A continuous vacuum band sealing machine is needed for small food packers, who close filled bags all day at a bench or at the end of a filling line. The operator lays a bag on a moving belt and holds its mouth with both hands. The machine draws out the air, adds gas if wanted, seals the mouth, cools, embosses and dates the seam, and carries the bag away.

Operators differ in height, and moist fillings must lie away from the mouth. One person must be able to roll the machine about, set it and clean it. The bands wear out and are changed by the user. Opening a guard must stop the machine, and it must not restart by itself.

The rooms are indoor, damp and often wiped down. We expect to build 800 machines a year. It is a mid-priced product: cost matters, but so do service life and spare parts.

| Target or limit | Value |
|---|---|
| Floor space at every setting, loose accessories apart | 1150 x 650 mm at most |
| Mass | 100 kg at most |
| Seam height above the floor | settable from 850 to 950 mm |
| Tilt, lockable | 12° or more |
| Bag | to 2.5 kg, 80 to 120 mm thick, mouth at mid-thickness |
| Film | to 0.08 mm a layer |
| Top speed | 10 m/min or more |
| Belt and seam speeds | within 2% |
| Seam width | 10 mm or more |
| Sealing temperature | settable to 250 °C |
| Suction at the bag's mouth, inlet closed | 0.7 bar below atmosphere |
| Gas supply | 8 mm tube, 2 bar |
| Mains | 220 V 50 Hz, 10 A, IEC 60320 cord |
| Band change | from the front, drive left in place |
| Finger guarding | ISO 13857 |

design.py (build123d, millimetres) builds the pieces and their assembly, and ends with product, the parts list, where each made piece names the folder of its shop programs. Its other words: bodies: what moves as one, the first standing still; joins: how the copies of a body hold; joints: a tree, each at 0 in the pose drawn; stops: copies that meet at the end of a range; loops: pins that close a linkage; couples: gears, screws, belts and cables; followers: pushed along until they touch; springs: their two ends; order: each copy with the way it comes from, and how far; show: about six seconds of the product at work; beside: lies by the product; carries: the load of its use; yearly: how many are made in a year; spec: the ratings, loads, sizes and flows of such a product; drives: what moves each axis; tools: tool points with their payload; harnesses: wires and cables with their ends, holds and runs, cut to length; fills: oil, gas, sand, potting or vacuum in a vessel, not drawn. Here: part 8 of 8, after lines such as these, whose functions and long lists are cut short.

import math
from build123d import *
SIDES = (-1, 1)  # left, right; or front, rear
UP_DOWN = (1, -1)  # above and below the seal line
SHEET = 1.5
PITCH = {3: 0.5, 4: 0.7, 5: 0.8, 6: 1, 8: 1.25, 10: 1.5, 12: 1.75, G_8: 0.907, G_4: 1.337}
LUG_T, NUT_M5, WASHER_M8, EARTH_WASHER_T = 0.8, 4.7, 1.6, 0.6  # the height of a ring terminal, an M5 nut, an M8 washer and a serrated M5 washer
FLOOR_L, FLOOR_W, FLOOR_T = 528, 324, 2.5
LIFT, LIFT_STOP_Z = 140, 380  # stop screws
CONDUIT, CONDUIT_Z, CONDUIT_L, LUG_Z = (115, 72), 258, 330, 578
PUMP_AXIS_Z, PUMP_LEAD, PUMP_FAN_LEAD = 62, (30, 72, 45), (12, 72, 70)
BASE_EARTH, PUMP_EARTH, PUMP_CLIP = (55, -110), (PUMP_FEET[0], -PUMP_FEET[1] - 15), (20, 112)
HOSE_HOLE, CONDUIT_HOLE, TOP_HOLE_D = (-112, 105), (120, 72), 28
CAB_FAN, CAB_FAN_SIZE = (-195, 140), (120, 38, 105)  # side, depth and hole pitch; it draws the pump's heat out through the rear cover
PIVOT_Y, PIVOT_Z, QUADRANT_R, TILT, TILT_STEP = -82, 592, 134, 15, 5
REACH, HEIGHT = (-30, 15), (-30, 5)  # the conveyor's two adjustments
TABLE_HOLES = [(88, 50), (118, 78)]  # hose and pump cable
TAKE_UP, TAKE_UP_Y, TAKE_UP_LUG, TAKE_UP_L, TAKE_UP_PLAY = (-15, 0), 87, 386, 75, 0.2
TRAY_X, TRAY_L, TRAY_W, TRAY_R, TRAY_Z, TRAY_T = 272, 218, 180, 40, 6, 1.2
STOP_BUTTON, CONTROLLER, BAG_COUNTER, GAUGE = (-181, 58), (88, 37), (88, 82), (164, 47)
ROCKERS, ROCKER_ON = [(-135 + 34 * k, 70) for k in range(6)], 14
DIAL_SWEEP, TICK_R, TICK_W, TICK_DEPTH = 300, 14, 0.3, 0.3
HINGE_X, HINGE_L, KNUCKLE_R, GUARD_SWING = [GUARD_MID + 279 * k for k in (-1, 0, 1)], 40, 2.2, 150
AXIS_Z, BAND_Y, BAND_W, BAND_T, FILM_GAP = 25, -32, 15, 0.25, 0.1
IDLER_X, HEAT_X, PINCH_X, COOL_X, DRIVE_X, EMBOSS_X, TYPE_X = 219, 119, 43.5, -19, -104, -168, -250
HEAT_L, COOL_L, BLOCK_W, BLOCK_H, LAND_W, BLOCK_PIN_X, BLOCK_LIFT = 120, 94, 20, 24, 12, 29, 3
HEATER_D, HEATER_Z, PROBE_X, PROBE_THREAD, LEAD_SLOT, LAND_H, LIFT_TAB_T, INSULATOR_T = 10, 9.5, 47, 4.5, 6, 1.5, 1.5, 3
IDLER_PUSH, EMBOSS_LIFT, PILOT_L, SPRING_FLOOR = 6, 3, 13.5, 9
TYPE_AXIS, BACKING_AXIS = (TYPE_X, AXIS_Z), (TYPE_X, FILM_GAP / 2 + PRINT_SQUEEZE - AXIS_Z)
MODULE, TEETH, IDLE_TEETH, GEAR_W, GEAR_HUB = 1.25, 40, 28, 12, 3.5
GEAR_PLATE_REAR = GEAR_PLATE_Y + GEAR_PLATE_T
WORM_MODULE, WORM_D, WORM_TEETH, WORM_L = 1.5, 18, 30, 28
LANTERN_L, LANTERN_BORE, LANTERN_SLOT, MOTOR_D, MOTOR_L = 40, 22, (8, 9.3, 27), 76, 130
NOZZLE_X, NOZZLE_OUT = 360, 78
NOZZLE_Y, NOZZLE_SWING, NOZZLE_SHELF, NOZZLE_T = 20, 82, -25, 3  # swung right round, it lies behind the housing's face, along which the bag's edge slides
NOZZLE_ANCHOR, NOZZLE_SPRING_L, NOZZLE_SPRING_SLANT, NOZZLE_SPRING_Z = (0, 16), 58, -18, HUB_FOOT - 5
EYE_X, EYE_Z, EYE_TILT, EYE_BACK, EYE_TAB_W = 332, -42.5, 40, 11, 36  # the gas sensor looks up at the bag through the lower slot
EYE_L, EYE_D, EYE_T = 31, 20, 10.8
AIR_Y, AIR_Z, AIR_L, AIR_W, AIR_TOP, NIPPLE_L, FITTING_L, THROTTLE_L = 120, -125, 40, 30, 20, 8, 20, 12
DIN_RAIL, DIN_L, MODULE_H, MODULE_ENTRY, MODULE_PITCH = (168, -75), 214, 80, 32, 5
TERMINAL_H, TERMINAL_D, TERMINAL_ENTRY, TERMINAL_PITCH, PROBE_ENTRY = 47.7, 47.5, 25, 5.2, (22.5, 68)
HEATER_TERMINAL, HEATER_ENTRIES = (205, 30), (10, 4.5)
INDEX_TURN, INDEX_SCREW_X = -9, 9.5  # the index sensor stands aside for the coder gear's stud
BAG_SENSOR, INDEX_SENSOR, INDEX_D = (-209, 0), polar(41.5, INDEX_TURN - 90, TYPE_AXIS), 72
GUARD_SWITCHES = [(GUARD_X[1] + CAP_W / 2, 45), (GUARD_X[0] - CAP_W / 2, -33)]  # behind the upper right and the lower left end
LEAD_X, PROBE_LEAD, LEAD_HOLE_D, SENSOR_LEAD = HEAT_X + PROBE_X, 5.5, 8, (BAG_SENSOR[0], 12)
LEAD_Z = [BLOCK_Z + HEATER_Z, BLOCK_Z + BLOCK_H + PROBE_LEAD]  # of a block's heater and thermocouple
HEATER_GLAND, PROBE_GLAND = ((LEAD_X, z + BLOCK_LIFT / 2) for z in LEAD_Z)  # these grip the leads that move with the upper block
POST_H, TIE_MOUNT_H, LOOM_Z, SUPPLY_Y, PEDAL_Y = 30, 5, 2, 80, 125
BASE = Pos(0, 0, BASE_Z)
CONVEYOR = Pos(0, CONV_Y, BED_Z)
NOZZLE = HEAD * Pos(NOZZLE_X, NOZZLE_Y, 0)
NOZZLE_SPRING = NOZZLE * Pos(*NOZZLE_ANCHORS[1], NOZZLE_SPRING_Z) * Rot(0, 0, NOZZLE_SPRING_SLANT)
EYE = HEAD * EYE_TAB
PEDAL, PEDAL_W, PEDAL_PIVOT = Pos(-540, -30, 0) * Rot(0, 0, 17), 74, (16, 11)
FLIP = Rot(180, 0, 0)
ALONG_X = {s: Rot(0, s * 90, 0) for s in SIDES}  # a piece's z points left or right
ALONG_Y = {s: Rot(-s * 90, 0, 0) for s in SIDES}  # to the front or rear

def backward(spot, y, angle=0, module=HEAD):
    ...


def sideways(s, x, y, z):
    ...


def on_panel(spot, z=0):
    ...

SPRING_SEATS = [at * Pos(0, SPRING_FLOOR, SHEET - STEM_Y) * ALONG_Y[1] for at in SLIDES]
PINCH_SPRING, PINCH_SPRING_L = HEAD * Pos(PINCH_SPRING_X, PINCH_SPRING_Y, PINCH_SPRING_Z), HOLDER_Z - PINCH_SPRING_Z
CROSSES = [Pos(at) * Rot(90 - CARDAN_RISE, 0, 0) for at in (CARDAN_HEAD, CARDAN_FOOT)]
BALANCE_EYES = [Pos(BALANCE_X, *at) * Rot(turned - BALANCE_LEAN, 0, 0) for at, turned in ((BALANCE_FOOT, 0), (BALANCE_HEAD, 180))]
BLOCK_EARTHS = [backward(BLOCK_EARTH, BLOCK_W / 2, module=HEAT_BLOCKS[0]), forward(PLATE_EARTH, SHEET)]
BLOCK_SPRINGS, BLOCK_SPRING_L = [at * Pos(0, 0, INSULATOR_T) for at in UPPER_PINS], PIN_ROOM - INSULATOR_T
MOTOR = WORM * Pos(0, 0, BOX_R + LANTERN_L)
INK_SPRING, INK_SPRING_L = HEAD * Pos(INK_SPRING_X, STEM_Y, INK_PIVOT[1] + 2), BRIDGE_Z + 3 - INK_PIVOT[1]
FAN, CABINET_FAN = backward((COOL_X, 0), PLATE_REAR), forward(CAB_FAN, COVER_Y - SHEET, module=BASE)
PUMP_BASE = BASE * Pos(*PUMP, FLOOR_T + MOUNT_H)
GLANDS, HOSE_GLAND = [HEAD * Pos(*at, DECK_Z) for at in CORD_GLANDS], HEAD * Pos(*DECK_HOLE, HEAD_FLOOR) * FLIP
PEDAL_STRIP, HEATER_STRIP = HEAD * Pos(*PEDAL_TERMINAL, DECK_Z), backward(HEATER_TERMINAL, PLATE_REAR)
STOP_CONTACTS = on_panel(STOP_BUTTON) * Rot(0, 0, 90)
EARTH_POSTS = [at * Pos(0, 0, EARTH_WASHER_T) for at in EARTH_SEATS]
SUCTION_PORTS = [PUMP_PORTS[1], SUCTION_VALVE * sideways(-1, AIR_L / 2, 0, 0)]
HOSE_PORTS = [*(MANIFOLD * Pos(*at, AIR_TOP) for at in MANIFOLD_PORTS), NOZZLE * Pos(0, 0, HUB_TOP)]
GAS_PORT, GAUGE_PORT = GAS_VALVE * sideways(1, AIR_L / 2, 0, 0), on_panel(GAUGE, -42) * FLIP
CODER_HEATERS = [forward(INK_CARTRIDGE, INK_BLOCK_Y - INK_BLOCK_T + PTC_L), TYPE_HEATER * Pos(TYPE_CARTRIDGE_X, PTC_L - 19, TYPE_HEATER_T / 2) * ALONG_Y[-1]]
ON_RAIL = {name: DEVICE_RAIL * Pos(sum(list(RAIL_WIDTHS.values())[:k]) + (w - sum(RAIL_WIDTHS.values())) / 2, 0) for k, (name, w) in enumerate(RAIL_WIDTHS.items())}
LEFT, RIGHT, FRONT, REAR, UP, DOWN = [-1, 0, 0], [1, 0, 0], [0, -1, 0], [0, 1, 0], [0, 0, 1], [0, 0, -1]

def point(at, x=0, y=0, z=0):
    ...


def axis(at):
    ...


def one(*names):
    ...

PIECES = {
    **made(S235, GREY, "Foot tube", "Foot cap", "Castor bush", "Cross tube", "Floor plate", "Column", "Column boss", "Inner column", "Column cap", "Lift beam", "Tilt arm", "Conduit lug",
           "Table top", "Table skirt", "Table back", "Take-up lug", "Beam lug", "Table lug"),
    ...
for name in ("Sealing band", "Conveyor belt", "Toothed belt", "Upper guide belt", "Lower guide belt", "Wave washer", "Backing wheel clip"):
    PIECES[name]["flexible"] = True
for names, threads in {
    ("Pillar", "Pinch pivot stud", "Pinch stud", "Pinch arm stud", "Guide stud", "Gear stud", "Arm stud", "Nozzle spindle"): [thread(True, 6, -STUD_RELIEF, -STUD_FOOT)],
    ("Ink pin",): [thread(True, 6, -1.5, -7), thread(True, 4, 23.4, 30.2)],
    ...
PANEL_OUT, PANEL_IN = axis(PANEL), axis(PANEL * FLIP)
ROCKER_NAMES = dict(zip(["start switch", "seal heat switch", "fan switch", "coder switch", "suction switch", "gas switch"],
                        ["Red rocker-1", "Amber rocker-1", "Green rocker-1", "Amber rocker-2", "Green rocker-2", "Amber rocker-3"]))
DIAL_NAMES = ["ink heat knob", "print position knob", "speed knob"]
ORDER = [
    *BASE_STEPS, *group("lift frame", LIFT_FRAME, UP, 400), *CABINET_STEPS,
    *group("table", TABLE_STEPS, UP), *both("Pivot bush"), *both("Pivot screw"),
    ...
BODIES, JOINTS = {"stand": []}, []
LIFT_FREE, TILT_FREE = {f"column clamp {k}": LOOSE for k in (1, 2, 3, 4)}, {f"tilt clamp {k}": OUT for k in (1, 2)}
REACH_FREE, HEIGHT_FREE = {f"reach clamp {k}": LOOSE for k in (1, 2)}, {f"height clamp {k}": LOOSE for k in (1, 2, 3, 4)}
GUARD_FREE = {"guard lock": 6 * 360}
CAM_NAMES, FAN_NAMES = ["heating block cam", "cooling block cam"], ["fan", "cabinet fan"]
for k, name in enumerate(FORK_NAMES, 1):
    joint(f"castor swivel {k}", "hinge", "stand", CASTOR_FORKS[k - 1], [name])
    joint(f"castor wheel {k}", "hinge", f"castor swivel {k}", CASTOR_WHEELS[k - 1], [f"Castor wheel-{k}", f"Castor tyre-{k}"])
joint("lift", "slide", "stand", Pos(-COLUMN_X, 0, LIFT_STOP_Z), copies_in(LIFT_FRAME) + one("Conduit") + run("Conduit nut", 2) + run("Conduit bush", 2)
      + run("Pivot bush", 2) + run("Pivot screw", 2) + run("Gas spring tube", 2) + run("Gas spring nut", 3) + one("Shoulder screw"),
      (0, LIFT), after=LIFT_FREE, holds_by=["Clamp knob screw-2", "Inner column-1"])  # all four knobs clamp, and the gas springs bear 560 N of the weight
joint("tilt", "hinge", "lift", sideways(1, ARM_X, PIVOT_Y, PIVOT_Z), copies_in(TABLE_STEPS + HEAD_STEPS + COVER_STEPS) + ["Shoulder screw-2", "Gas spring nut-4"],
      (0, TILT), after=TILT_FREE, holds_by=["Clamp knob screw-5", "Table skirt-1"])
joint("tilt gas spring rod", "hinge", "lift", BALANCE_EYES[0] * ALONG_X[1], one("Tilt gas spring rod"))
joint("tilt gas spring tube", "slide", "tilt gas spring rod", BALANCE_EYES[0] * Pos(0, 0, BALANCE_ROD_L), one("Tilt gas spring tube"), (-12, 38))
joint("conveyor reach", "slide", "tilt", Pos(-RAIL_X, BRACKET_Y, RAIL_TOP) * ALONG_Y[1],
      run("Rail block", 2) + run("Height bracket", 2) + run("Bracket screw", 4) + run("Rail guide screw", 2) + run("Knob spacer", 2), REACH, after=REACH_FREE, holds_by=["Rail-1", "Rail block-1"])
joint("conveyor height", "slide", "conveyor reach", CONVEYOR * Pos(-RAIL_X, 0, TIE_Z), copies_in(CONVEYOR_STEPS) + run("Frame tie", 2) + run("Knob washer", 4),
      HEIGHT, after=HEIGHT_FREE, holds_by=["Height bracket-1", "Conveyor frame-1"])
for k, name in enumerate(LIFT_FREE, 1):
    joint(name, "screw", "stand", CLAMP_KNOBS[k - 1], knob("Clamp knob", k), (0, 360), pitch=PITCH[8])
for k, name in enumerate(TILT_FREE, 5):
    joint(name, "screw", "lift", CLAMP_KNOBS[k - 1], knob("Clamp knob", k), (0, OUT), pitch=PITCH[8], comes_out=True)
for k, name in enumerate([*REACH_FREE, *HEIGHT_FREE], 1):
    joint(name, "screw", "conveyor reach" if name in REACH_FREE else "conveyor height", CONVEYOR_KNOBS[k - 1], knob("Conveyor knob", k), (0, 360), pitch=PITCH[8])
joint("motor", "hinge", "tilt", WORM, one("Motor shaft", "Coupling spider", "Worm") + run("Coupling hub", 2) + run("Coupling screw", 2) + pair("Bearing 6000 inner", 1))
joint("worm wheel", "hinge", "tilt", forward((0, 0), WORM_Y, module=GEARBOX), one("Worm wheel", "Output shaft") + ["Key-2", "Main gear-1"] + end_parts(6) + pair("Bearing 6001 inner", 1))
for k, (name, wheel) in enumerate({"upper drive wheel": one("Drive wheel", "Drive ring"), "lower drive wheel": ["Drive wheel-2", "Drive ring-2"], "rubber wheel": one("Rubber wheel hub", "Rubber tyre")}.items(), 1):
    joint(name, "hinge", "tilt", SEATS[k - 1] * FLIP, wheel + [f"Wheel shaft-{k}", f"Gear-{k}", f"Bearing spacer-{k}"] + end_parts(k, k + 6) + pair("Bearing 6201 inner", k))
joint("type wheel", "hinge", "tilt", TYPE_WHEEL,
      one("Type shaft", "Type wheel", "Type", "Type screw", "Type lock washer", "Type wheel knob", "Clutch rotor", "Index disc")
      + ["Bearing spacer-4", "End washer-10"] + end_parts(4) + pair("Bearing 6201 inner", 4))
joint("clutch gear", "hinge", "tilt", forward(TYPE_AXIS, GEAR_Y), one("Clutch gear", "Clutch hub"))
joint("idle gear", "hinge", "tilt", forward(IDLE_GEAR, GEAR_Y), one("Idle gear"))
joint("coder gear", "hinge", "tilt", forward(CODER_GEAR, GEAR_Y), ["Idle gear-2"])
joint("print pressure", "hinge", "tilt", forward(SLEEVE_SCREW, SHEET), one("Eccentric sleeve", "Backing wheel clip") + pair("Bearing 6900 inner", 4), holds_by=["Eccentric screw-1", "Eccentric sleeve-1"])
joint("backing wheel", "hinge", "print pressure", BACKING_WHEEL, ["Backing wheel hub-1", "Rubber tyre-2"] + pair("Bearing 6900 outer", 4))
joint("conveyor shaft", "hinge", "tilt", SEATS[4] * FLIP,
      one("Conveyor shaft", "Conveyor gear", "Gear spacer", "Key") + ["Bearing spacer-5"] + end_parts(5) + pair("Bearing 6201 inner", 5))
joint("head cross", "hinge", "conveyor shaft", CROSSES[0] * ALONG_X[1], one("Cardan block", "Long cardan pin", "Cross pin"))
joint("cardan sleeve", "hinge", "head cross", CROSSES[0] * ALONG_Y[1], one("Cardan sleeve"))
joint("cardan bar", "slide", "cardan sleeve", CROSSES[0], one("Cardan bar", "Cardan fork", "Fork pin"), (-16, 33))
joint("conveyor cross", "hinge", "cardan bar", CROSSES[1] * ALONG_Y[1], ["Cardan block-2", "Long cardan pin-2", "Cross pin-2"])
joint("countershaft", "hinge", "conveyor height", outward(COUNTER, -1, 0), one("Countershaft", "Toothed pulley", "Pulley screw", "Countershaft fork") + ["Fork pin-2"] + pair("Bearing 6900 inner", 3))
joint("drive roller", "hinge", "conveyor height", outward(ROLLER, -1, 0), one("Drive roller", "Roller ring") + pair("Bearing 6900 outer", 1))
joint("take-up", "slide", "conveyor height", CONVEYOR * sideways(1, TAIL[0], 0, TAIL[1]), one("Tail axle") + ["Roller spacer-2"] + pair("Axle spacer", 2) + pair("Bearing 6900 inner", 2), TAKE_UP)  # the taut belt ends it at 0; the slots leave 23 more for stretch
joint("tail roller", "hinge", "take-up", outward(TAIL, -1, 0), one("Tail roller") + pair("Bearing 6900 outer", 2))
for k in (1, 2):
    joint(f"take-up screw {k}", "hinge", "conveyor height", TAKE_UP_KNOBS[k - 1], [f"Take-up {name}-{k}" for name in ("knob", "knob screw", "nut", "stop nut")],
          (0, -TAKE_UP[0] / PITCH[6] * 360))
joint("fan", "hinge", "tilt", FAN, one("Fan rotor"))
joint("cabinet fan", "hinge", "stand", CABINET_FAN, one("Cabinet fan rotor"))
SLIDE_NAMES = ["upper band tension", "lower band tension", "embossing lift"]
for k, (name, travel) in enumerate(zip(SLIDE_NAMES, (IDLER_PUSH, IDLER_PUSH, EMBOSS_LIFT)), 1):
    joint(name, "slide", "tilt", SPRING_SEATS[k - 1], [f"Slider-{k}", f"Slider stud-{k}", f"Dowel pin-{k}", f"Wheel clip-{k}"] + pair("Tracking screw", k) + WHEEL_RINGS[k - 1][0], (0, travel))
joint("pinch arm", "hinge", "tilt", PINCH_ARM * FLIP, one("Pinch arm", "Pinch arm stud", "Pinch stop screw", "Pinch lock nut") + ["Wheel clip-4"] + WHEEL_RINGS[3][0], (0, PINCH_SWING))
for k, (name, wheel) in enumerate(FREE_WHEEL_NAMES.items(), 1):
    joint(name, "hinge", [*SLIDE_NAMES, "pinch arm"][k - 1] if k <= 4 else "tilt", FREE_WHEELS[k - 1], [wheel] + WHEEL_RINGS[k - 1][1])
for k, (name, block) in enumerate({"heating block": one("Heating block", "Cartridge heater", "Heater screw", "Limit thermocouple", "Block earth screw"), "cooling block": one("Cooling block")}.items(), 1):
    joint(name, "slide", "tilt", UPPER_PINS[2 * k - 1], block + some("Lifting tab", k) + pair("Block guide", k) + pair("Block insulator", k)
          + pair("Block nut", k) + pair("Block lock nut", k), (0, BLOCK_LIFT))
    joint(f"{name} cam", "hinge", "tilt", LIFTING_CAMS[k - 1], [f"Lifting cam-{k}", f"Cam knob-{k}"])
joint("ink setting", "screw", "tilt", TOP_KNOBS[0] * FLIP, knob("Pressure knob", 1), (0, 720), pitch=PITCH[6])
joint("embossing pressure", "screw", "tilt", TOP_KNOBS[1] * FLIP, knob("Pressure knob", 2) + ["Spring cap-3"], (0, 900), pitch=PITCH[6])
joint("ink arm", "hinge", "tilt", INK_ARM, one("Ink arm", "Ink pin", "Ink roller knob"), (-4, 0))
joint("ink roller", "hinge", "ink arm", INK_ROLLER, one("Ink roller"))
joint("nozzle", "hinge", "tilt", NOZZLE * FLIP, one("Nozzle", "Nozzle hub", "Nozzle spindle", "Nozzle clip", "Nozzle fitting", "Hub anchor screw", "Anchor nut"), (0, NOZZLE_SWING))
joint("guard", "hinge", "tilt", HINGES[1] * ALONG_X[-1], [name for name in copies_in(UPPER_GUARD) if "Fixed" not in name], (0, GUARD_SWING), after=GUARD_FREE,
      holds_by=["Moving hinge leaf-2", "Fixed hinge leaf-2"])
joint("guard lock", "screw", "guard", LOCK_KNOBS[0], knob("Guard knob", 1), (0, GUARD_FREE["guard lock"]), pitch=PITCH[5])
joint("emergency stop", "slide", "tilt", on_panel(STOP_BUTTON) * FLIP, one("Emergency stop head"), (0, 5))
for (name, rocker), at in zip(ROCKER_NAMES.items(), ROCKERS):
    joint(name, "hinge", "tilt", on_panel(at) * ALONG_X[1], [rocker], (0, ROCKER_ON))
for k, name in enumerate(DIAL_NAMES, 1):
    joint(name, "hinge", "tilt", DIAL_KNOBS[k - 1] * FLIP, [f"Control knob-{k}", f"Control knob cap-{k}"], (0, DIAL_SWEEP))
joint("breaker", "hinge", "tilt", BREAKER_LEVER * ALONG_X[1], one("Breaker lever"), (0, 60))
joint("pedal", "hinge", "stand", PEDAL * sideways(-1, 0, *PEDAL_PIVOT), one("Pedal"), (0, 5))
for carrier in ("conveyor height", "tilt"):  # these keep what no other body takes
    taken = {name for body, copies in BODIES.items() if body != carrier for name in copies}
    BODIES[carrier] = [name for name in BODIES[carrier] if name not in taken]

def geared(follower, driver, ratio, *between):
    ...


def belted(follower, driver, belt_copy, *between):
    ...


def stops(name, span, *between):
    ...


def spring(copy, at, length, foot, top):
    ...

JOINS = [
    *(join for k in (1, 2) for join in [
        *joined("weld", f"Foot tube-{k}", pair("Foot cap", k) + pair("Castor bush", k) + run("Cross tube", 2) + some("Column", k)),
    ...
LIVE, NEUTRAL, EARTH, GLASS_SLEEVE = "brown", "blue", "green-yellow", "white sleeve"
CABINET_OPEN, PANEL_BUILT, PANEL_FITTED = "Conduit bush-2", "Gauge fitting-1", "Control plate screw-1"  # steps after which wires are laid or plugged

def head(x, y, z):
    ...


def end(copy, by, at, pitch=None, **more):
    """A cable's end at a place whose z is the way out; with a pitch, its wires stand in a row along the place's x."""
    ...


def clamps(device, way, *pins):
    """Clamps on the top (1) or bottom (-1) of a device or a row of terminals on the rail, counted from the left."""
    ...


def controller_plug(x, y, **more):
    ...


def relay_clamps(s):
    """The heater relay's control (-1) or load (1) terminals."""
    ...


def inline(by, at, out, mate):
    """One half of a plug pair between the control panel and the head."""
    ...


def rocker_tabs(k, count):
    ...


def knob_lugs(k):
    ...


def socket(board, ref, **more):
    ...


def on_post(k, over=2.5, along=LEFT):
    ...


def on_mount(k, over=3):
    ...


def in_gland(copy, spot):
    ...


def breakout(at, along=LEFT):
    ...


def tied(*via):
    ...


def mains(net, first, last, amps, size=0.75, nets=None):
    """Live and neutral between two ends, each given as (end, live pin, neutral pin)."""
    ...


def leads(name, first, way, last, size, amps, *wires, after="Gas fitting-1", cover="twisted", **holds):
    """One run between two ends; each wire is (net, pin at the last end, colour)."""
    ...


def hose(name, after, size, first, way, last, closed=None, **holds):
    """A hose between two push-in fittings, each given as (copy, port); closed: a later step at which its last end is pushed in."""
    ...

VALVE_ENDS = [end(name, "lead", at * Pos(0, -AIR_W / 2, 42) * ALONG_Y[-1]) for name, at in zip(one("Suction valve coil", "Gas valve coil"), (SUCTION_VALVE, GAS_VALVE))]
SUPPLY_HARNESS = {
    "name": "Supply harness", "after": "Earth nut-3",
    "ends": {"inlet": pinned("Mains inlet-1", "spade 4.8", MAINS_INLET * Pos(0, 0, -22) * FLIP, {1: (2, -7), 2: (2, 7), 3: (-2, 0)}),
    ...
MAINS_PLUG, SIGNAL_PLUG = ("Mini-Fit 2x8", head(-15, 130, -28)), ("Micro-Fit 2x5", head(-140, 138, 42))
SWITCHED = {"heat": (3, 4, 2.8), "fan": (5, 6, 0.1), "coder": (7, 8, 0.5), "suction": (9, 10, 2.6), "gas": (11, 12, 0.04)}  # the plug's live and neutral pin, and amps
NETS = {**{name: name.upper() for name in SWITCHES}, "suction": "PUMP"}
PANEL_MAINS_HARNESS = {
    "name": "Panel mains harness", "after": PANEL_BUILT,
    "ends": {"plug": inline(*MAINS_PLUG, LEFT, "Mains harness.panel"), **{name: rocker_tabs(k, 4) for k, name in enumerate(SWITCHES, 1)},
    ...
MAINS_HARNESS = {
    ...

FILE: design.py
    "wires": [*mains("MAINS", ("row", 4, 6), ("main", 1, 2), 6.3, 1), *mains("MAINS", ("row", 5, 7), ("supply", 1, 2), 0.2), *mains("ON", ("main", 3, 4), ("panel", 1, 2), 6, 1),
              *mains("ON", ("main", 3, 4), ("speed board", 3, 1), 0.3, nets=("ON L>L", "ON N>N")),
              *(wire for name, load in (("heat", ("limiter", 1, 2)), ("fan", ("row", 2, 3)), ("suction", ("row", 9, 10)), ("gas", ("timer", 1, 2)))
                for wire in mains(NETS[name], ("panel", *SWITCHED[name][:2]), load, SWITCHED[name][2])),
              *mains("HEAT", ("limiter", 1, 2), ("controller", 1, 2), 0.03), *mains("FLUSH", ("timer", 3, 4), ("valve", 1, 2), 0.03),
              ["LIMITED L", "limiter.3", "relay.1", f"0.75 mm2 {LIVE}", 2.7], ["SEAL L", "relay.2", "heaters.1", "0.75 mm2 black", 2.7], ["SEAL N", "limiter.4", "heaters.2", f"0.75 mm2 {NEUTRAL}", 2.7],
              *mains("CODER", ("panel", *SWITCHED["coder"][:2]), ("coder board", 1, 3), SWITCHED["coder"][2], nets=("CODER L>L", "CODER N>N")),
              ["TIMING", "panel.13", "ink heat.1", "0.5 mm2 red", 0.02], ["KNOB", "panel.14", "ink heat.4", "0.5 mm2 red", 0.02],
              ["PE", "row.8", "panel.16", f"1 mm2 {EARTH}"], ["PE", "row.11", "valve.3", f"0.75 mm2 {EARTH}"]],
}
CONTROL_HARNESS = {
    "name": "Control harness", "after": "Nozzle screw-2",
    "ends": {"row": clamps("control row", -1, 1, 2, 3, 4), "timer": clamps("Gas timer", -1, 1, 2, 3), "supply": clamps("Power supply", -1, 1, 2, 3, 4),
             "main": clamps("Main contactor", -1, 1, 2), "hold": clamps("Holding relay", -1, 4), "sensor": end("Gas sensor-1", "lead", EYE * Pos(-8, EYE_BACK + EYE_D, -EYE_T / 2) * ALONG_Y[1]),
             "strip": end("Pedal terminal-1", "ferrule", PEDAL_STRIP * sideways(1, 10, 0, 6) * Rot(0, 0, 90), 10)},
    "holds": {**{f"tie {k}": on_mount(k, 2) for k in range(6, 10)}, **{f"rail {k}": breakout(head(x, 55, -152)) for k, x in enumerate((140, 188, 232), 1)}},
    "runs": [tied("rail 3", 46, "rail 2"), tied("rail 2", 30, "tie 6", 21, "rail 1"), tied("rail 1", 120, head(125, SUPPLY_Y, -143), "tie 7", 135, "tie 8", 145, "tie 9", 80, "strip"),
             ["row", 65, "rail 3"], ["timer", 38, "rail 3"], ["supply", 43, "rail 2"], ["main", 42, "rail 2"], ["hold", 38, "rail 1"],
             ["sensor", 145, head(305, 42, -95), head(272, 62, -122), "rail 3"]],
    "wires": [[net, a, b, f"0.5 mm2 {colour}", amps] for net, colour, amps, links in (
        ("+24V", "dark blue", 0.4, [("supply.1", "row.1"), ("supply.2", "strip.1"), ("supply.2", "sensor.1")]), ("RUN", "orange", 0.1, [("row.2", "main.1")]),
        ("PEDAL", "violet", 0.3, [("strip.2", "timer.1"), ("timer.1", "row.3")]), ("ENABLE", "black", 0.02, [("sensor.2", "timer.3")]),
        ("0V", "white", 0.3, [("supply.3", "main.2"), ("main.2", "hold.4"), ("supply.4", "timer.2"), ("timer.2", "row.4"), ("supply.4", "sensor.3")])) for a, b in links],
}
PANEL_SIGNAL_HARNESS = {
    "name": "Panel signal harness", "after": PANEL_BUILT,
    "ends": {"plug": inline(*SIGNAL_PLUG, RIGHT, "Signal harness.panel"), "start": rocker_tabs(0, 3), "knob": knob_lugs(2),
             **{name: end("Emergency stop contacts-1", "ferrule", STOP_CONTACTS * Pos(0, s * 19, -39.2) * ALONG_Y[s], 10) for name, s in (("stop", 1), ("second stop", -1))},
             "counter": end("Bag counter-1", "ferrule", on_panel(BAG_COUNTER, -48) * Pos(-10.5, 5.7) * FLIP, 7)},
    "holds": {"start fork": breakout(head(-92, 138, 44)), "knob fork": breakout(head(0, 142, 46))},
    "runs": [tied("plug", 42, "start fork"), ["stop", 100, head(-158, 112, 58), head(-130, 126, 60), "start fork"], ["second stop", 45, "start fork"], ["start", 41, "start fork"],
             tied("start fork", 95, "knob fork"), ["knob", 85, head(10, 105, 55), "knob fork"], tied("knob fork", 160, head(100, 145, 28), "counter")],
    "wires": [["GUARD", "plug.1", "stop.1", "AWG22 black", 0.1], ["STOP", "stop.2", "plug.2", "AWG22 brown", 0.1], ["SAFE", "plug.3", "start.1", "AWG22 violet", 0.1],
              ["ARMED", "start.2", "plug.4", "AWG22 pink", 0.1], ["START", "start.3", "second stop.1", "AWG22 dark blue", 0.1], ["RUN", "second stop.2", "plug.5", "AWG22 orange", 0.1],
              ["+24V", "plug.6", "counter.1", "AWG24 red", 0.05], ["0V", "plug.7", "counter.2", "AWG24 blue", 0.05], ["COUNT", "plug.8", "counter.3", "AWG24 grey", 0.01],
              ["SETTING", "knob.1", "plug.9", "AWG24 yellow", 0.01], ["RAMP", "knob.2", "plug.10", "AWG24 white", 0.01]],
}
SIGNAL_HARNESS = {
    "name": "Signal harness", "after": "Gas fitting-1",
    "ends": {"row": clamps("control row", 1, 1, 2, 3, 4), "hold": clamps("Holding relay", 1, 1, 2, 3), "valve": VALVE_ENDS[0],
             **{name: end(f"Guard switch-{k}", "lead", backward(GUARD_SWITCHES[k - 1], 35)) for k, name in enumerate(("upper guard", "lower guard"), 1)},
             "panel": inline(*SIGNAL_PLUG, LEFT, "Panel signal harness.plug"), "board": socket("Coder", "J8")},
    "holds": {**{f"post {k}": on_post(k, 2.5) for k in (3, 4, 5)}, "post 6": on_post(6, 2.5, DOWN),
              "right": breakout(head(235, 50, 56)), "relay fork": breakout(head(105, 52, 64)), "panel fork": breakout(head(-165, 42, 58)), "left": breakout(head(-292, 42, 22), DOWN)},
    "runs": [["row", 135, head(268, 45, -10), head(268, 58, 30), "right"], ["valve", 100, "row"], ["upper guard", 36, "right"], tied("right", 95, "post 3", 45, "relay fork"),
             ["hold", 115, head(120, 60, -8), head(112, 62, 35), "relay fork"], tied("relay fork", 127, "post 4", 155, "panel fork"),
             tied("panel fork", 135, head(-190, 90, 52), "panel"), tied("panel fork", 52, "post 5", 105, head(-275, 40, 55), "left"), tied("left", 44, "post 6", 60, "board"),
             ["lower guard", 160, head(-385, 62, -33), head(-325, 68, -15), "left"]],
    "wires": [["+24V", "row.1", "upper guard.1", "AWG22 brown", 0.1], ["GUARD", "upper guard.2", "panel.1", "AWG22 black", 0.1], ["STOP", "panel.2", "lower guard.1", "AWG22 brown", 0.1],
              ["SAFE", "lower guard.2", "panel.3", "AWG22 black", 0.1], ["SAFE", "panel.3", "hold.1", "AWG22 violet", 0.1],
              ["ARMED", "panel.4", "hold.2", "AWG22 pink", 0.1], ["ARMED", "panel.4", "hold.3", "AWG22 pink", 0.02], ["RUN", "panel.5", "row.2", "AWG22 orange", 0.1],
              ["+24V", "row.1", "panel.6", "AWG24 red", 0.07], ["0V", "row.4", "panel.7", "AWG24 blue", 0.07],
              ["+24V>STEADY", "panel.6", "board.1", "AWG24 red", 0.02], ["0V>GND", "panel.7", "board.3", "AWG24 blue", 0.02], ["COUNT", "board.2", "panel.8", "AWG24 grey", 0.01],
              ["SETTING", "panel.9", "board.4", "AWG24 yellow", 0.01], ["RAMP", "panel.10", "board.5", "AWG24 white", 0.01],
              ["PEDAL", "row.3", "valve.1", "0.5 mm2 red", 0.25], ["0V", "row.4", "valve.2", "0.5 mm2 black", 0.25]],
}
PROBE_ENDS = [end(name, "lead", backward((LEAD_X, s * LEAD_Z[1]), BAND_Y + 2.5)) for name, s in zip(one("Limit thermocouple", "Thermocouple"), UP_DOWN)]
UNIT_LEADS = [
    *(leads(f"{half} heater leads", end(f"Cartridge heater-{k}", "lead", backward((LEAD_X, UP_DOWN[k - 1] * LEAD_Z[0]), BAND_Y + HEATER_D / 2)), way,
            end("Heater terminal-1", "screw", HEATER_STRIP * sideways(-1, 7, 0, HEATER_ENTRIES[k - 1]) * Rot(0, 0, 90), 10),
            "0.5 mm2 mica", 1.4, ("SEAL L", 1, "white"), ("SEAL N", 2, "white"), cover=GLASS_SLEEVE, **holds)
      for k, (half, way, holds) in enumerate([("Upper", [52, "gland", 50, head(173, 29, 20)], {"gland": in_gland("Heater gland-1", HEATER_GLAND)}),
                                              ("Lower", [100, head(LEAD_X, 10, -LEAD_Z[0]), head(180, 16, 12)], {})], 1)),
    leads("Motor leads", end("Motor case-1", "lead", MOTOR * Pos(MOTOR_D / 2, 0, MOTOR_L - 45) * ALONG_X[1]), [115], socket("Speed", "J2"), "0.5 mm2", 0.3, ("PLUS", 2, "red"), ("MINUS", 1, "black")),
    leads("Motor earth lead", end("Motor case-1", "lead", MOTOR * Rot(0, 0, 20) * Pos(MOTOR_D / 2, 0, MOTOR_L - 45) * ALONG_X[1]), [105], clamps("mains row", 1, 1), "0.75 mm2", 0, ("PE", 1, EARTH)),
    leads("Speed knob leads", knob_lugs(3), [75], socket("Speed", "J3", after=PANEL_FITTED), "0.5 mm2", 0.02, ("KNOB", 1, "red"), ("TIMING", 2, "orange"), ("PAUSE", 3, "black"), after=PANEL_BUILT),
    leads("Fan leads", end("Fan frame-1", "lead", FAN * sideways(1, 40, 20, 20)), [145, head(46, 25, -70), head(52, 28, -117)], clamps("mains row", -1, 1, 2, 3),
          "0.75 mm2", 0.1, ("PE", 1, EARTH), ("FAN L", 2, "black"), ("FAN N", 3, NEUTRAL)),
    leads("Limit thermocouple leads", PROBE_ENDS[0], [55, "gland", 120, head(LEAD_X - 3, 58, 12)],
          end("Temperature limiter-1", "screw", ON_RAIL["Temperature limiter"] * Pos(0, -PROBE_ENTRY[0], PROBE_ENTRY[1]) * ALONG_Y[-1], MODULE_PITCH),
          "AWG24 PTFE", 0.001, ("LIMIT+", 1, "green"), ("LIMIT-", 2, "white"), gland=in_gland("Probe gland-1", PROBE_GLAND)),
    leads("Thermocouple leads", PROBE_ENDS[1], [130, head(LEAD_X, 12, -LEAD_Z[1]), head(LEAD_X, 60, -27)], controller_plug(1, -1, fitted_in_place=True),
          "AWG24 PTFE", 0.001, ("PROBE+", 1, "green"), ("PROBE-", 2, "white")),
    leads("Heater relay leads", controller_plug(1, 1), [190, head(180, 98, -90), "tie", 95, head(250, 72, -135)], relay_clamps(-1),
          "0.5 mm2", 0.02, ("PULSE+", 1, "red"), ("PULSE-", 2, "white"), tie=on_mount(15, 1.8)),
    leads("Cabinet fan leads", end("Cabinet fan frame-1", "lead", CABINET_FAN * sideways(1, CAB_FAN_SIZE[0] / 2, -35, 25)), [125],
          end("Vacuum pump-1", "ferrule", PUMP_BASE * Pos(*PUMP_FAN_LEAD) * ALONG_Y[1], 5), "0.75 mm2", 0.12, ("PUMP L", 1, LIVE), ("PUMP N", 2, NEUTRAL), ("PE", 3, EARTH), after=CABINET_OPEN, cover="sleeve"),
    leads("Ink heater leads", end("Coder heater-1", "lead", CODER_HEATERS[0] * FLIP), [133, head(-314, 14, 14), head(-325, 15, -15), head(-365, 14, -28)], socket("Coder", "J2"),
          "0.5 mm2 PTFE", 0.2, ("N", 1, "white"), ("HEAT", 2, "white"), cover=GLASS_SLEEVE),
    leads("Type heater leads", end("Coder heater-2", "lead", CODER_HEATERS[1] * FLIP), [130, head(-233, -12, 52), head(-230, 12, 53), head(-280, 18, 50), "tie", 100, head(-308, 24, -8)], socket("Coder", "J3"),
          "0.5 mm2 PTFE", 0.2, ("FUSED", 1, "white"), ("N", 2, "white"), cover=GLASS_SLEEVE, tie=on_mount(12, 1.5)),
    leads("Bag sensor leads", end("Bag sensor-1", "lead", backward(SENSOR_LEAD, SHEET)), [105, head(-218, 20, 6), head(TYPE_X, 18, -2), "tie", 100, head(-318, 42, -18)], socket("Coder", "J5", fitted_in_place=True),
          "AWG26", 0.02, ("STEADY", 1, "brown"), ("COUNT", 2, "black"), ("GND", 3, "blue"), tie=on_mount(11, 1.2)),
    leads("Index sensor leads", end("Index sensor-1", "lead", backward(INDEX_SENSOR, GEAR_PLATE_REAR, INDEX_TURN) * sideways(-1, 4, 0, 8)), [110, head(-295, 80, -30)], socket("Coder", "J6"),
          "AWG26", 0.02, ("+24V", 1, "brown"), ("INDEX", 2, "black"), ("GND", 3, "blue")),
    leads("Clutch leads", end("Clutch coil-1", "lead", backward(TYPE_AXIS, GEAR_PLATE_REAR) * sideways(-1, 17.5, 0, -4)), [148, head(-292, 70, 5), head(-290, 56, -70)], socket("Coder", "J7"),
          "AWG24", 0.17, ("+24V", 1, "red"), ("CLUTCH", 2, "black")),
]
PEDAL_CORD = [[-398, 145, 590], [-402, 130, 470], [-410, 108, 360], [-420, 90, 265], [-428, 72, 180], [-424, 56, 120], [-404, 42, 68], [-392, 22, 24], [-422, -8, 3],
              [-470, -10, 3], [-498, 22, 3], [-502, 88, 3], [-468, 130, 3], [-418, 132, 3], [-384, 100, 3], [-390, 66, 3], [-425, 72, 3], [-465, 105, 9], [-520, 122, 6], [-570, 92, 9]]
HARNESSES = [
    hose("Pump hose", CABINET_OPEN, (12, 8), ("Pump fitting-1", SUCTION_PORTS[0]),
         [1130, [140, 25, 342], [165, 75, 342], [120, 122, 345], [-30, 110, 365], [*HOSE_HOLE, 414], [-167, 105, 474], [-175, 130, 545], [-110, 175, 545], [-30, 175, 470], [50, 100, 465],
          [*TABLE_HOLES[0], 560], "gland", 290, head(92, 68, -116), head(135, 116, -122)], ("Pump fitting-2", SUCTION_PORTS[1]),
         closed="@head", gland={"by": "Hose gland-1", "at": point(HOSE_GLAND, z=21), "along": UP, "after": "@head"}),
    hose("Nozzle hose", "@air unit", (8, 5), ("Manifold fitting-2", HOSE_PORTS[1]), [290, head(346, 125, 10), head(352, 75, 68)], ("Nozzle fitting-1", HOSE_PORTS[2])),
    hose("Gauge hose", "@control panel", (8, 5), ("Manifold fitting-1", HOSE_PORTS[0]), [190, [275, 135, 805]], ("Gauge fitting-1", GAUGE_PORT)),
    SUPPLY_HARNESS, MAINS_HARNESS, CONTROL_HARNESS, SIGNAL_HARNESS, PANEL_MAINS_HARNESS, PANEL_SIGNAL_HARNESS, *UNIT_LEADS,
    {"name": "Pedal cord", "after": "Pedal-1",
     "ends": {"strip": end("Pedal terminal-1", "ferrule", PEDAL_STRIP * sideways(-1, 10, 0, 6) * Rot(0, 0, 90), 10), "pedal": end("Pedal base-1", "lead", PEDAL * Pos(0, 78, 9) * ALONG_Y[1])},
     "holds": {"gland": {"by": "Cord gland-1", "at": point(GLANDS[0], z=3), "along": DOWN}},
     "runs": [["strip", 125, [-365, 145, 712], "gland", 1340, *PEDAL_CORD, "pedal"]],
     "cables": [{"kind": "grey 2x0.5 cable", "d": 5.6, "from": "strip", "to": "pedal", "cores": [["+24V", "1", "1", "brown", 0.4], ["PEDAL", "2", "2", "blue", 0.4]]}]},
    {"name": "Pump cable", "after": CABINET_OPEN,
     "ends": {"row": {**clamps("mains row", -1, 9, 10, 11), "after": "@head"}, "pump": end("Vacuum pump-1", "lead", PUMP_BASE * Pos(*PUMP_LEAD) * ALONG_Y[1])},
     "holds": {"gland": {"by": "Cord gland-2", "at": point(GLANDS[1], z=3), "along": DOWN, "after": "@head"},
               "clip": {"by": "Pump cable clip-1", "at": point(BASE * Pos(*PUMP_CLIP, FLOOR_T), 0, 9, 4), "along": LEFT, "after": "Pump clip screw-1"}},
     "runs": [["row", 63.5, "gland", 790, [*TABLE_HOLES[1], 613], [*CONDUIT, 585], [*CONDUIT, CONDUIT_Z], [150, 60, 200], [205, 85, 175], [160, 125, 165], "clip", 135, [-32, 112, 185], "pump"]],
     "cables": [{"kind": "3x0.75 cable", "d": 6, "from": "row", "to": "pump", "cores": [["PUMP L", "9", "1", LIVE, 2.6], ["PUMP N", "10", "2", NEUTRAL, 2.6], ["PE", "11", "3", EARTH]]}]},
    {"name": "Block earth", "after": "Block earth screw-2",
     "ends": {name: end(f"Block earth screw-{k}", "ring M4", at * ALONG_X[1], row=axis(at)) for k, (name, at) in enumerate(zip(("block", "plate"), BLOCK_EARTHS), 1)},
     "runs": [["plate", 38, "block"]],
     "wires": [["PE", "plate.1", "block.1", f"0.75 mm2 mica {EARTH}"]]},
    {"name": "Stand earth", "after": "Pump earth screw-1",
     "ends": {"pump": end("Pump earth screw-1", "ring M4", PUMP_BASE * Pos(*PUMP_EARTH, 8) * ALONG_Y[-1], row=UP),
              "stud": end("Earth stud-2", "ring M5", EARTH_POSTS[1] * Pos(0, 0, NUT_M5) * ALONG_Y[-1], row=UP)},
     "runs": [["pump", 85, "stud"]],
     "wires": [["PE", "pump.1", "stud.1", f"1.5 mm2 {EARTH} flex"]]},
]

product = {
    "name": "Continuous vacuum band sealer",
    "yearly": 800,
    "pieces": PIECES,
    "bodies": BODIES,
    "joins": JOINS,
    "joints": JOINTS,
    "stops": [
        *stops("lift", (0, LIFT), "Inner column-1", "Lift stop screw-1"), *stops("tilt", (0, TILT), "Table top-1", "Tilt arm-1"),
        *stops("conveyor reach", REACH, "Rail block-1", "Rail-1"), *stops("conveyor height", HEIGHT, "Conveyor knob screw-3", "Height bracket-1"),
        *stops("take-up", TAKE_UP[:1], "Tail axle-1", "Conveyor frame-1"), *stops("nozzle", [0], "Nozzle-1", "Housing front-1"), *stops("nozzle", [NOZZLE_SWING], "Nozzle hub-1", "Dowel pin-4"),
        *stops("guard", [GUARD_SWING], "Upper left end-1", "Hood-1"),
        *stops("pinch arm", [0], "Pinch stop screw-1", "Upper holder-1"),
        *(stop for k, name in enumerate(SLIDE_NAMES, 1) for stop in stops(name, [EMBOSS_LIFT if k == 3 else IDLER_PUSH], f"Slider-{k}", f"Spring cap-{k}")),
        *(stop for k, name in enumerate(("heating block", "cooling block"), 1)
          for stop in stops(name, [0], f"Block nut-{2 * k - 1}", "Upper holder-1") + stops(name, [BLOCK_LIFT], f"Block guide-{2 * k}", "Upper holder-1")),
    ],
    "loops": [{"between": ["conveyor cross", "countershaft"], "at": point(CROSSES[1], s * 6), "axis": RIGHT} for s in SIDES]  # the fork's two ears
             + [{"between": ["tilt gas spring tube", "tilt"], "at": point(BALANCE_EYES[1]), "axis": RIGHT}],
    "couples": [
        geared("worm wheel", "motor", -1 / WORM_TEETH, "Worm wheel-1", "Worm-1"),
        geared("lower drive wheel", "worm wheel", -1, "Gear-2", "Main gear-1"),
        geared("upper drive wheel", "lower drive wheel", -1, "Gear-1", "Gear-2"),
        geared("rubber wheel", "worm wheel", -1, "Gear-3", "Main gear-1"),
        geared("idle gear", "rubber wheel", -TEETH / IDLE_TEETH, "Idle gear-1", "Gear-3"),
        geared("coder gear", "idle gear", -1, "Idle gear-2", "Idle gear-1"),
        geared("clutch gear", "coder gear", -IDLE_TEETH / TEETH, "Clutch gear-1", "Idle gear-2"),
        {"follows": "type wheel", "drive": "clutch gear", "ratio": 1, "friction": True, "between": ["Clutch rotor-1", "Clutch hub-1"]},
        geared("conveyor shaft", "idle gear", -IDLE_TEETH / TEETH, "Conveyor gear-1", "Idle gear-1"),
        geared("take-up", "take-up screw 1", -PITCH[6] / 360, "Tail axle-1", "Take-up knob screw-1"),
        geared("take-up screw 2", "take-up", -360 / PITCH[6], "Take-up knob screw-2", "Tail axle-1"),  # the knobs aren't linked: a hand turns both alike, or one alone to track the belt
        belted("drive roller", "countershaft", "Toothed belt-1", "Drive roller-1", "Toothed pulley-1"),
        belted("tail roller", "drive roller", "Conveyor belt-1", "Tail roller-1", "Drive roller-1"),
        *(couple for k, half in ((1, "upper"), (2, "lower")) for couple in [
            belted(f"{half} idler", f"{half} drive wheel", f"Sealing band-{k}", f"Idler wheel-{k}", f"Drive ring-{k}"),
            belted(f"{half} pinch roller", f"{half} drive wheel", f"Sealing band-{k}", f"Pinch roller-{k}", f"Drive ring-{k}"),
            belted(f"{half} guide wheel", f"{half} drive wheel", f"{half.title()} guide belt-1", f"Guide wheel-{k}", f"Drive wheel-{k}")]),
        belted("return wheel", "upper drive wheel", "Upper guide belt-1", "Guide wheel-3", "Drive wheel-1"),
        {"follows": "embossing wheel", "drive": "rubber wheel", "friction": True, "between": ["Embossing wheel-1", "Rubber tyre-1"]},
    ],
    "followers": [{"joint": "ink arm", "between": ["Ink arm-1", "Pressure knob screw-1"], "toward": 1},
                  *({"joint": name, "between": [f"Lifting tab-{k}", f"Lifting cam-{k}"], "toward": -1} for k, name in enumerate(("heating block", "cooling block"), 1))],

    "springs": [
        *(spring(f"Block spring-{k}", at, BLOCK_SPRING_L, "heating block" if k < 3 else "cooling block", "tilt") for k, at in enumerate(BLOCK_SPRINGS, 1)),
        *(spring(f"Idler spring-{k}", SPRING_SEATS[k - 1], PILOT_L + IDLER_PUSH, SLIDE_NAMES[k - 1], "tilt") for k in (1, 2)),
        spring("Embossing spring-1", SPRING_SEATS[2], PILOT_L + EMBOSS_LIFT, "embossing lift", "embossing pressure"),
        spring("Ink spring-1", INK_SPRING, INK_SPRING_L, "ink arm", "tilt"),
        spring("Nozzle spring-1", NOZZLE_SPRING * ALONG_X[1], NOZZLE_SPRING_L, "tilt", "nozzle"),
        spring("Pinch spring-1", PINCH_SPRING, PINCH_SPRING_L, "pinch arm", "tilt"),
    ],
    "drives": [
        {"joint": "motor", "by": ["Motor case-1", "Motor shaft-1"], "rated": 0.2, "peak": 0.5, "speed": 2300 * 6, "brake": False},
        {"joint": "fan", "by": ["Fan frame-1", "Fan rotor-1"], "rated": 0.005, "peak": 0.01, "speed": 2400 * 6, "brake": False},
        {"joint": "cabinet fan", "by": ["Cabinet fan frame-1", "Cabinet fan rotor-1"], "rated": 0.012, "peak": 0.02, "speed": 2600 * 6, "brake": False},
    ],
    "tools": [{"on": "Conveyor frame-1", "at": point(CONVEYOR), "payload_kg": 3}],
    "carries": [{"on": ["Conveyor frame-1"], "newtons": 30}],
    "fills": [{"in": "Gearbox housing-1", "of": "grease", "litres": 0.03}],
    "harnesses": HARNESSES,
    "beside": one("Pedal base", "Pedal"),
    "order": ORDER,
    "show": [
        {"move": {**dict.fromkeys(ROCKER_NAMES, ROCKER_ON), **dict.fromkeys(DIAL_NAMES, DIAL_SWEEP / 2)}, "seconds": 0.4},
        {"move": {"pedal": 5, "motor": 5400, **dict.fromkeys(FAN_NAMES, 1440)}, "seconds": 0.8, "steady": True},
        {"move": {"nozzle": NOZZLE_SWING, "motor": 10800, **dict.fromkeys(FAN_NAMES, 2880), **GUARD_FREE}, "seconds": 0.8, "steady": True},
        {"move": {"pedal": 0, "nozzle": 0, "guard": GUARD_SWING, "motor": 16200, **dict.fromkeys(FAN_NAMES, 4320)}, "seconds": 0.8, "steady": True},
        {"move": {"motor": 27000, **dict.fromkeys(FAN_NAMES, 7200), **dict.fromkeys(CAM_NAMES, 180), **LIFT_FREE, **TILT_FREE, **REACH_FREE, **HEIGHT_FREE}, "seconds": 1.6, "steady": True},
        {"move": {**dict.fromkeys(CAM_NAMES, 0), "guard": 0, "lift": LIFT, "conveyor reach": REACH[0], "conveyor height": HEIGHT[0]}, "seconds": 1.3},
        {"move": {"tilt": TILT}, "seconds": 1},
    ],
    "spec": {
        "size": [None, None, 940],
        "grams": 85000,
        "mates": [["Control plate-1", "22 hole", point(on_panel(STOP_BUTTON)), PANEL_OUT], ["Control plate-1", "cutout 48", point(on_panel(CONTROLLER)), PANEL_OUT],
                  ["Gas fitting-1", "push-in 8"], ["Bearing seat-1", "housing seat 6201"], ["Nozzle hub-1", "G1/8 port"]],
        "work": [{"drive": "motor", "by": "motor", "out": "lower drive wheel", "travel": 360 / WORM_TEETH, "newtons": 1500, "rated": 200}],  # N mm: the drag of bands, embossing wheel and laden conveyor, all put on one wheel
        "loads": [{"joint": "worm wheel", "newton_metres": 3}, {"on": "Tray-1", "newtons": 30, "way": DOWN, "at": point(CONVEYOR, TRAY_X + TRAY_L / 2, 0, TRAY_Z)}],
        "flows": [{"of": "air", "bar": -0.8, "in": point(NOZZLE, y=2 - NOZZLE_Y - NOZZLE_OUT), "out": point(SUCTION_PORTS[1], z=FITTING_L - 2), "bore": 1.8},  # suction: nozzle to pump hose
                  {"of": "air", "bar": 2, "in": point(GAS_PORT, z=THROTTLE_L), "out": point(NOZZLE, y=2 - NOZZLE_Y - NOZZLE_OUT), "bore": 1.8}],  # gas flush
        "volts": 220,
        "watts": 1400,
        "hot": {"Cartridge heater-1": 300, "Cartridge heater-2": 300, "Coder heater-1": 180, "Coder heater-2": 180},
    },
}
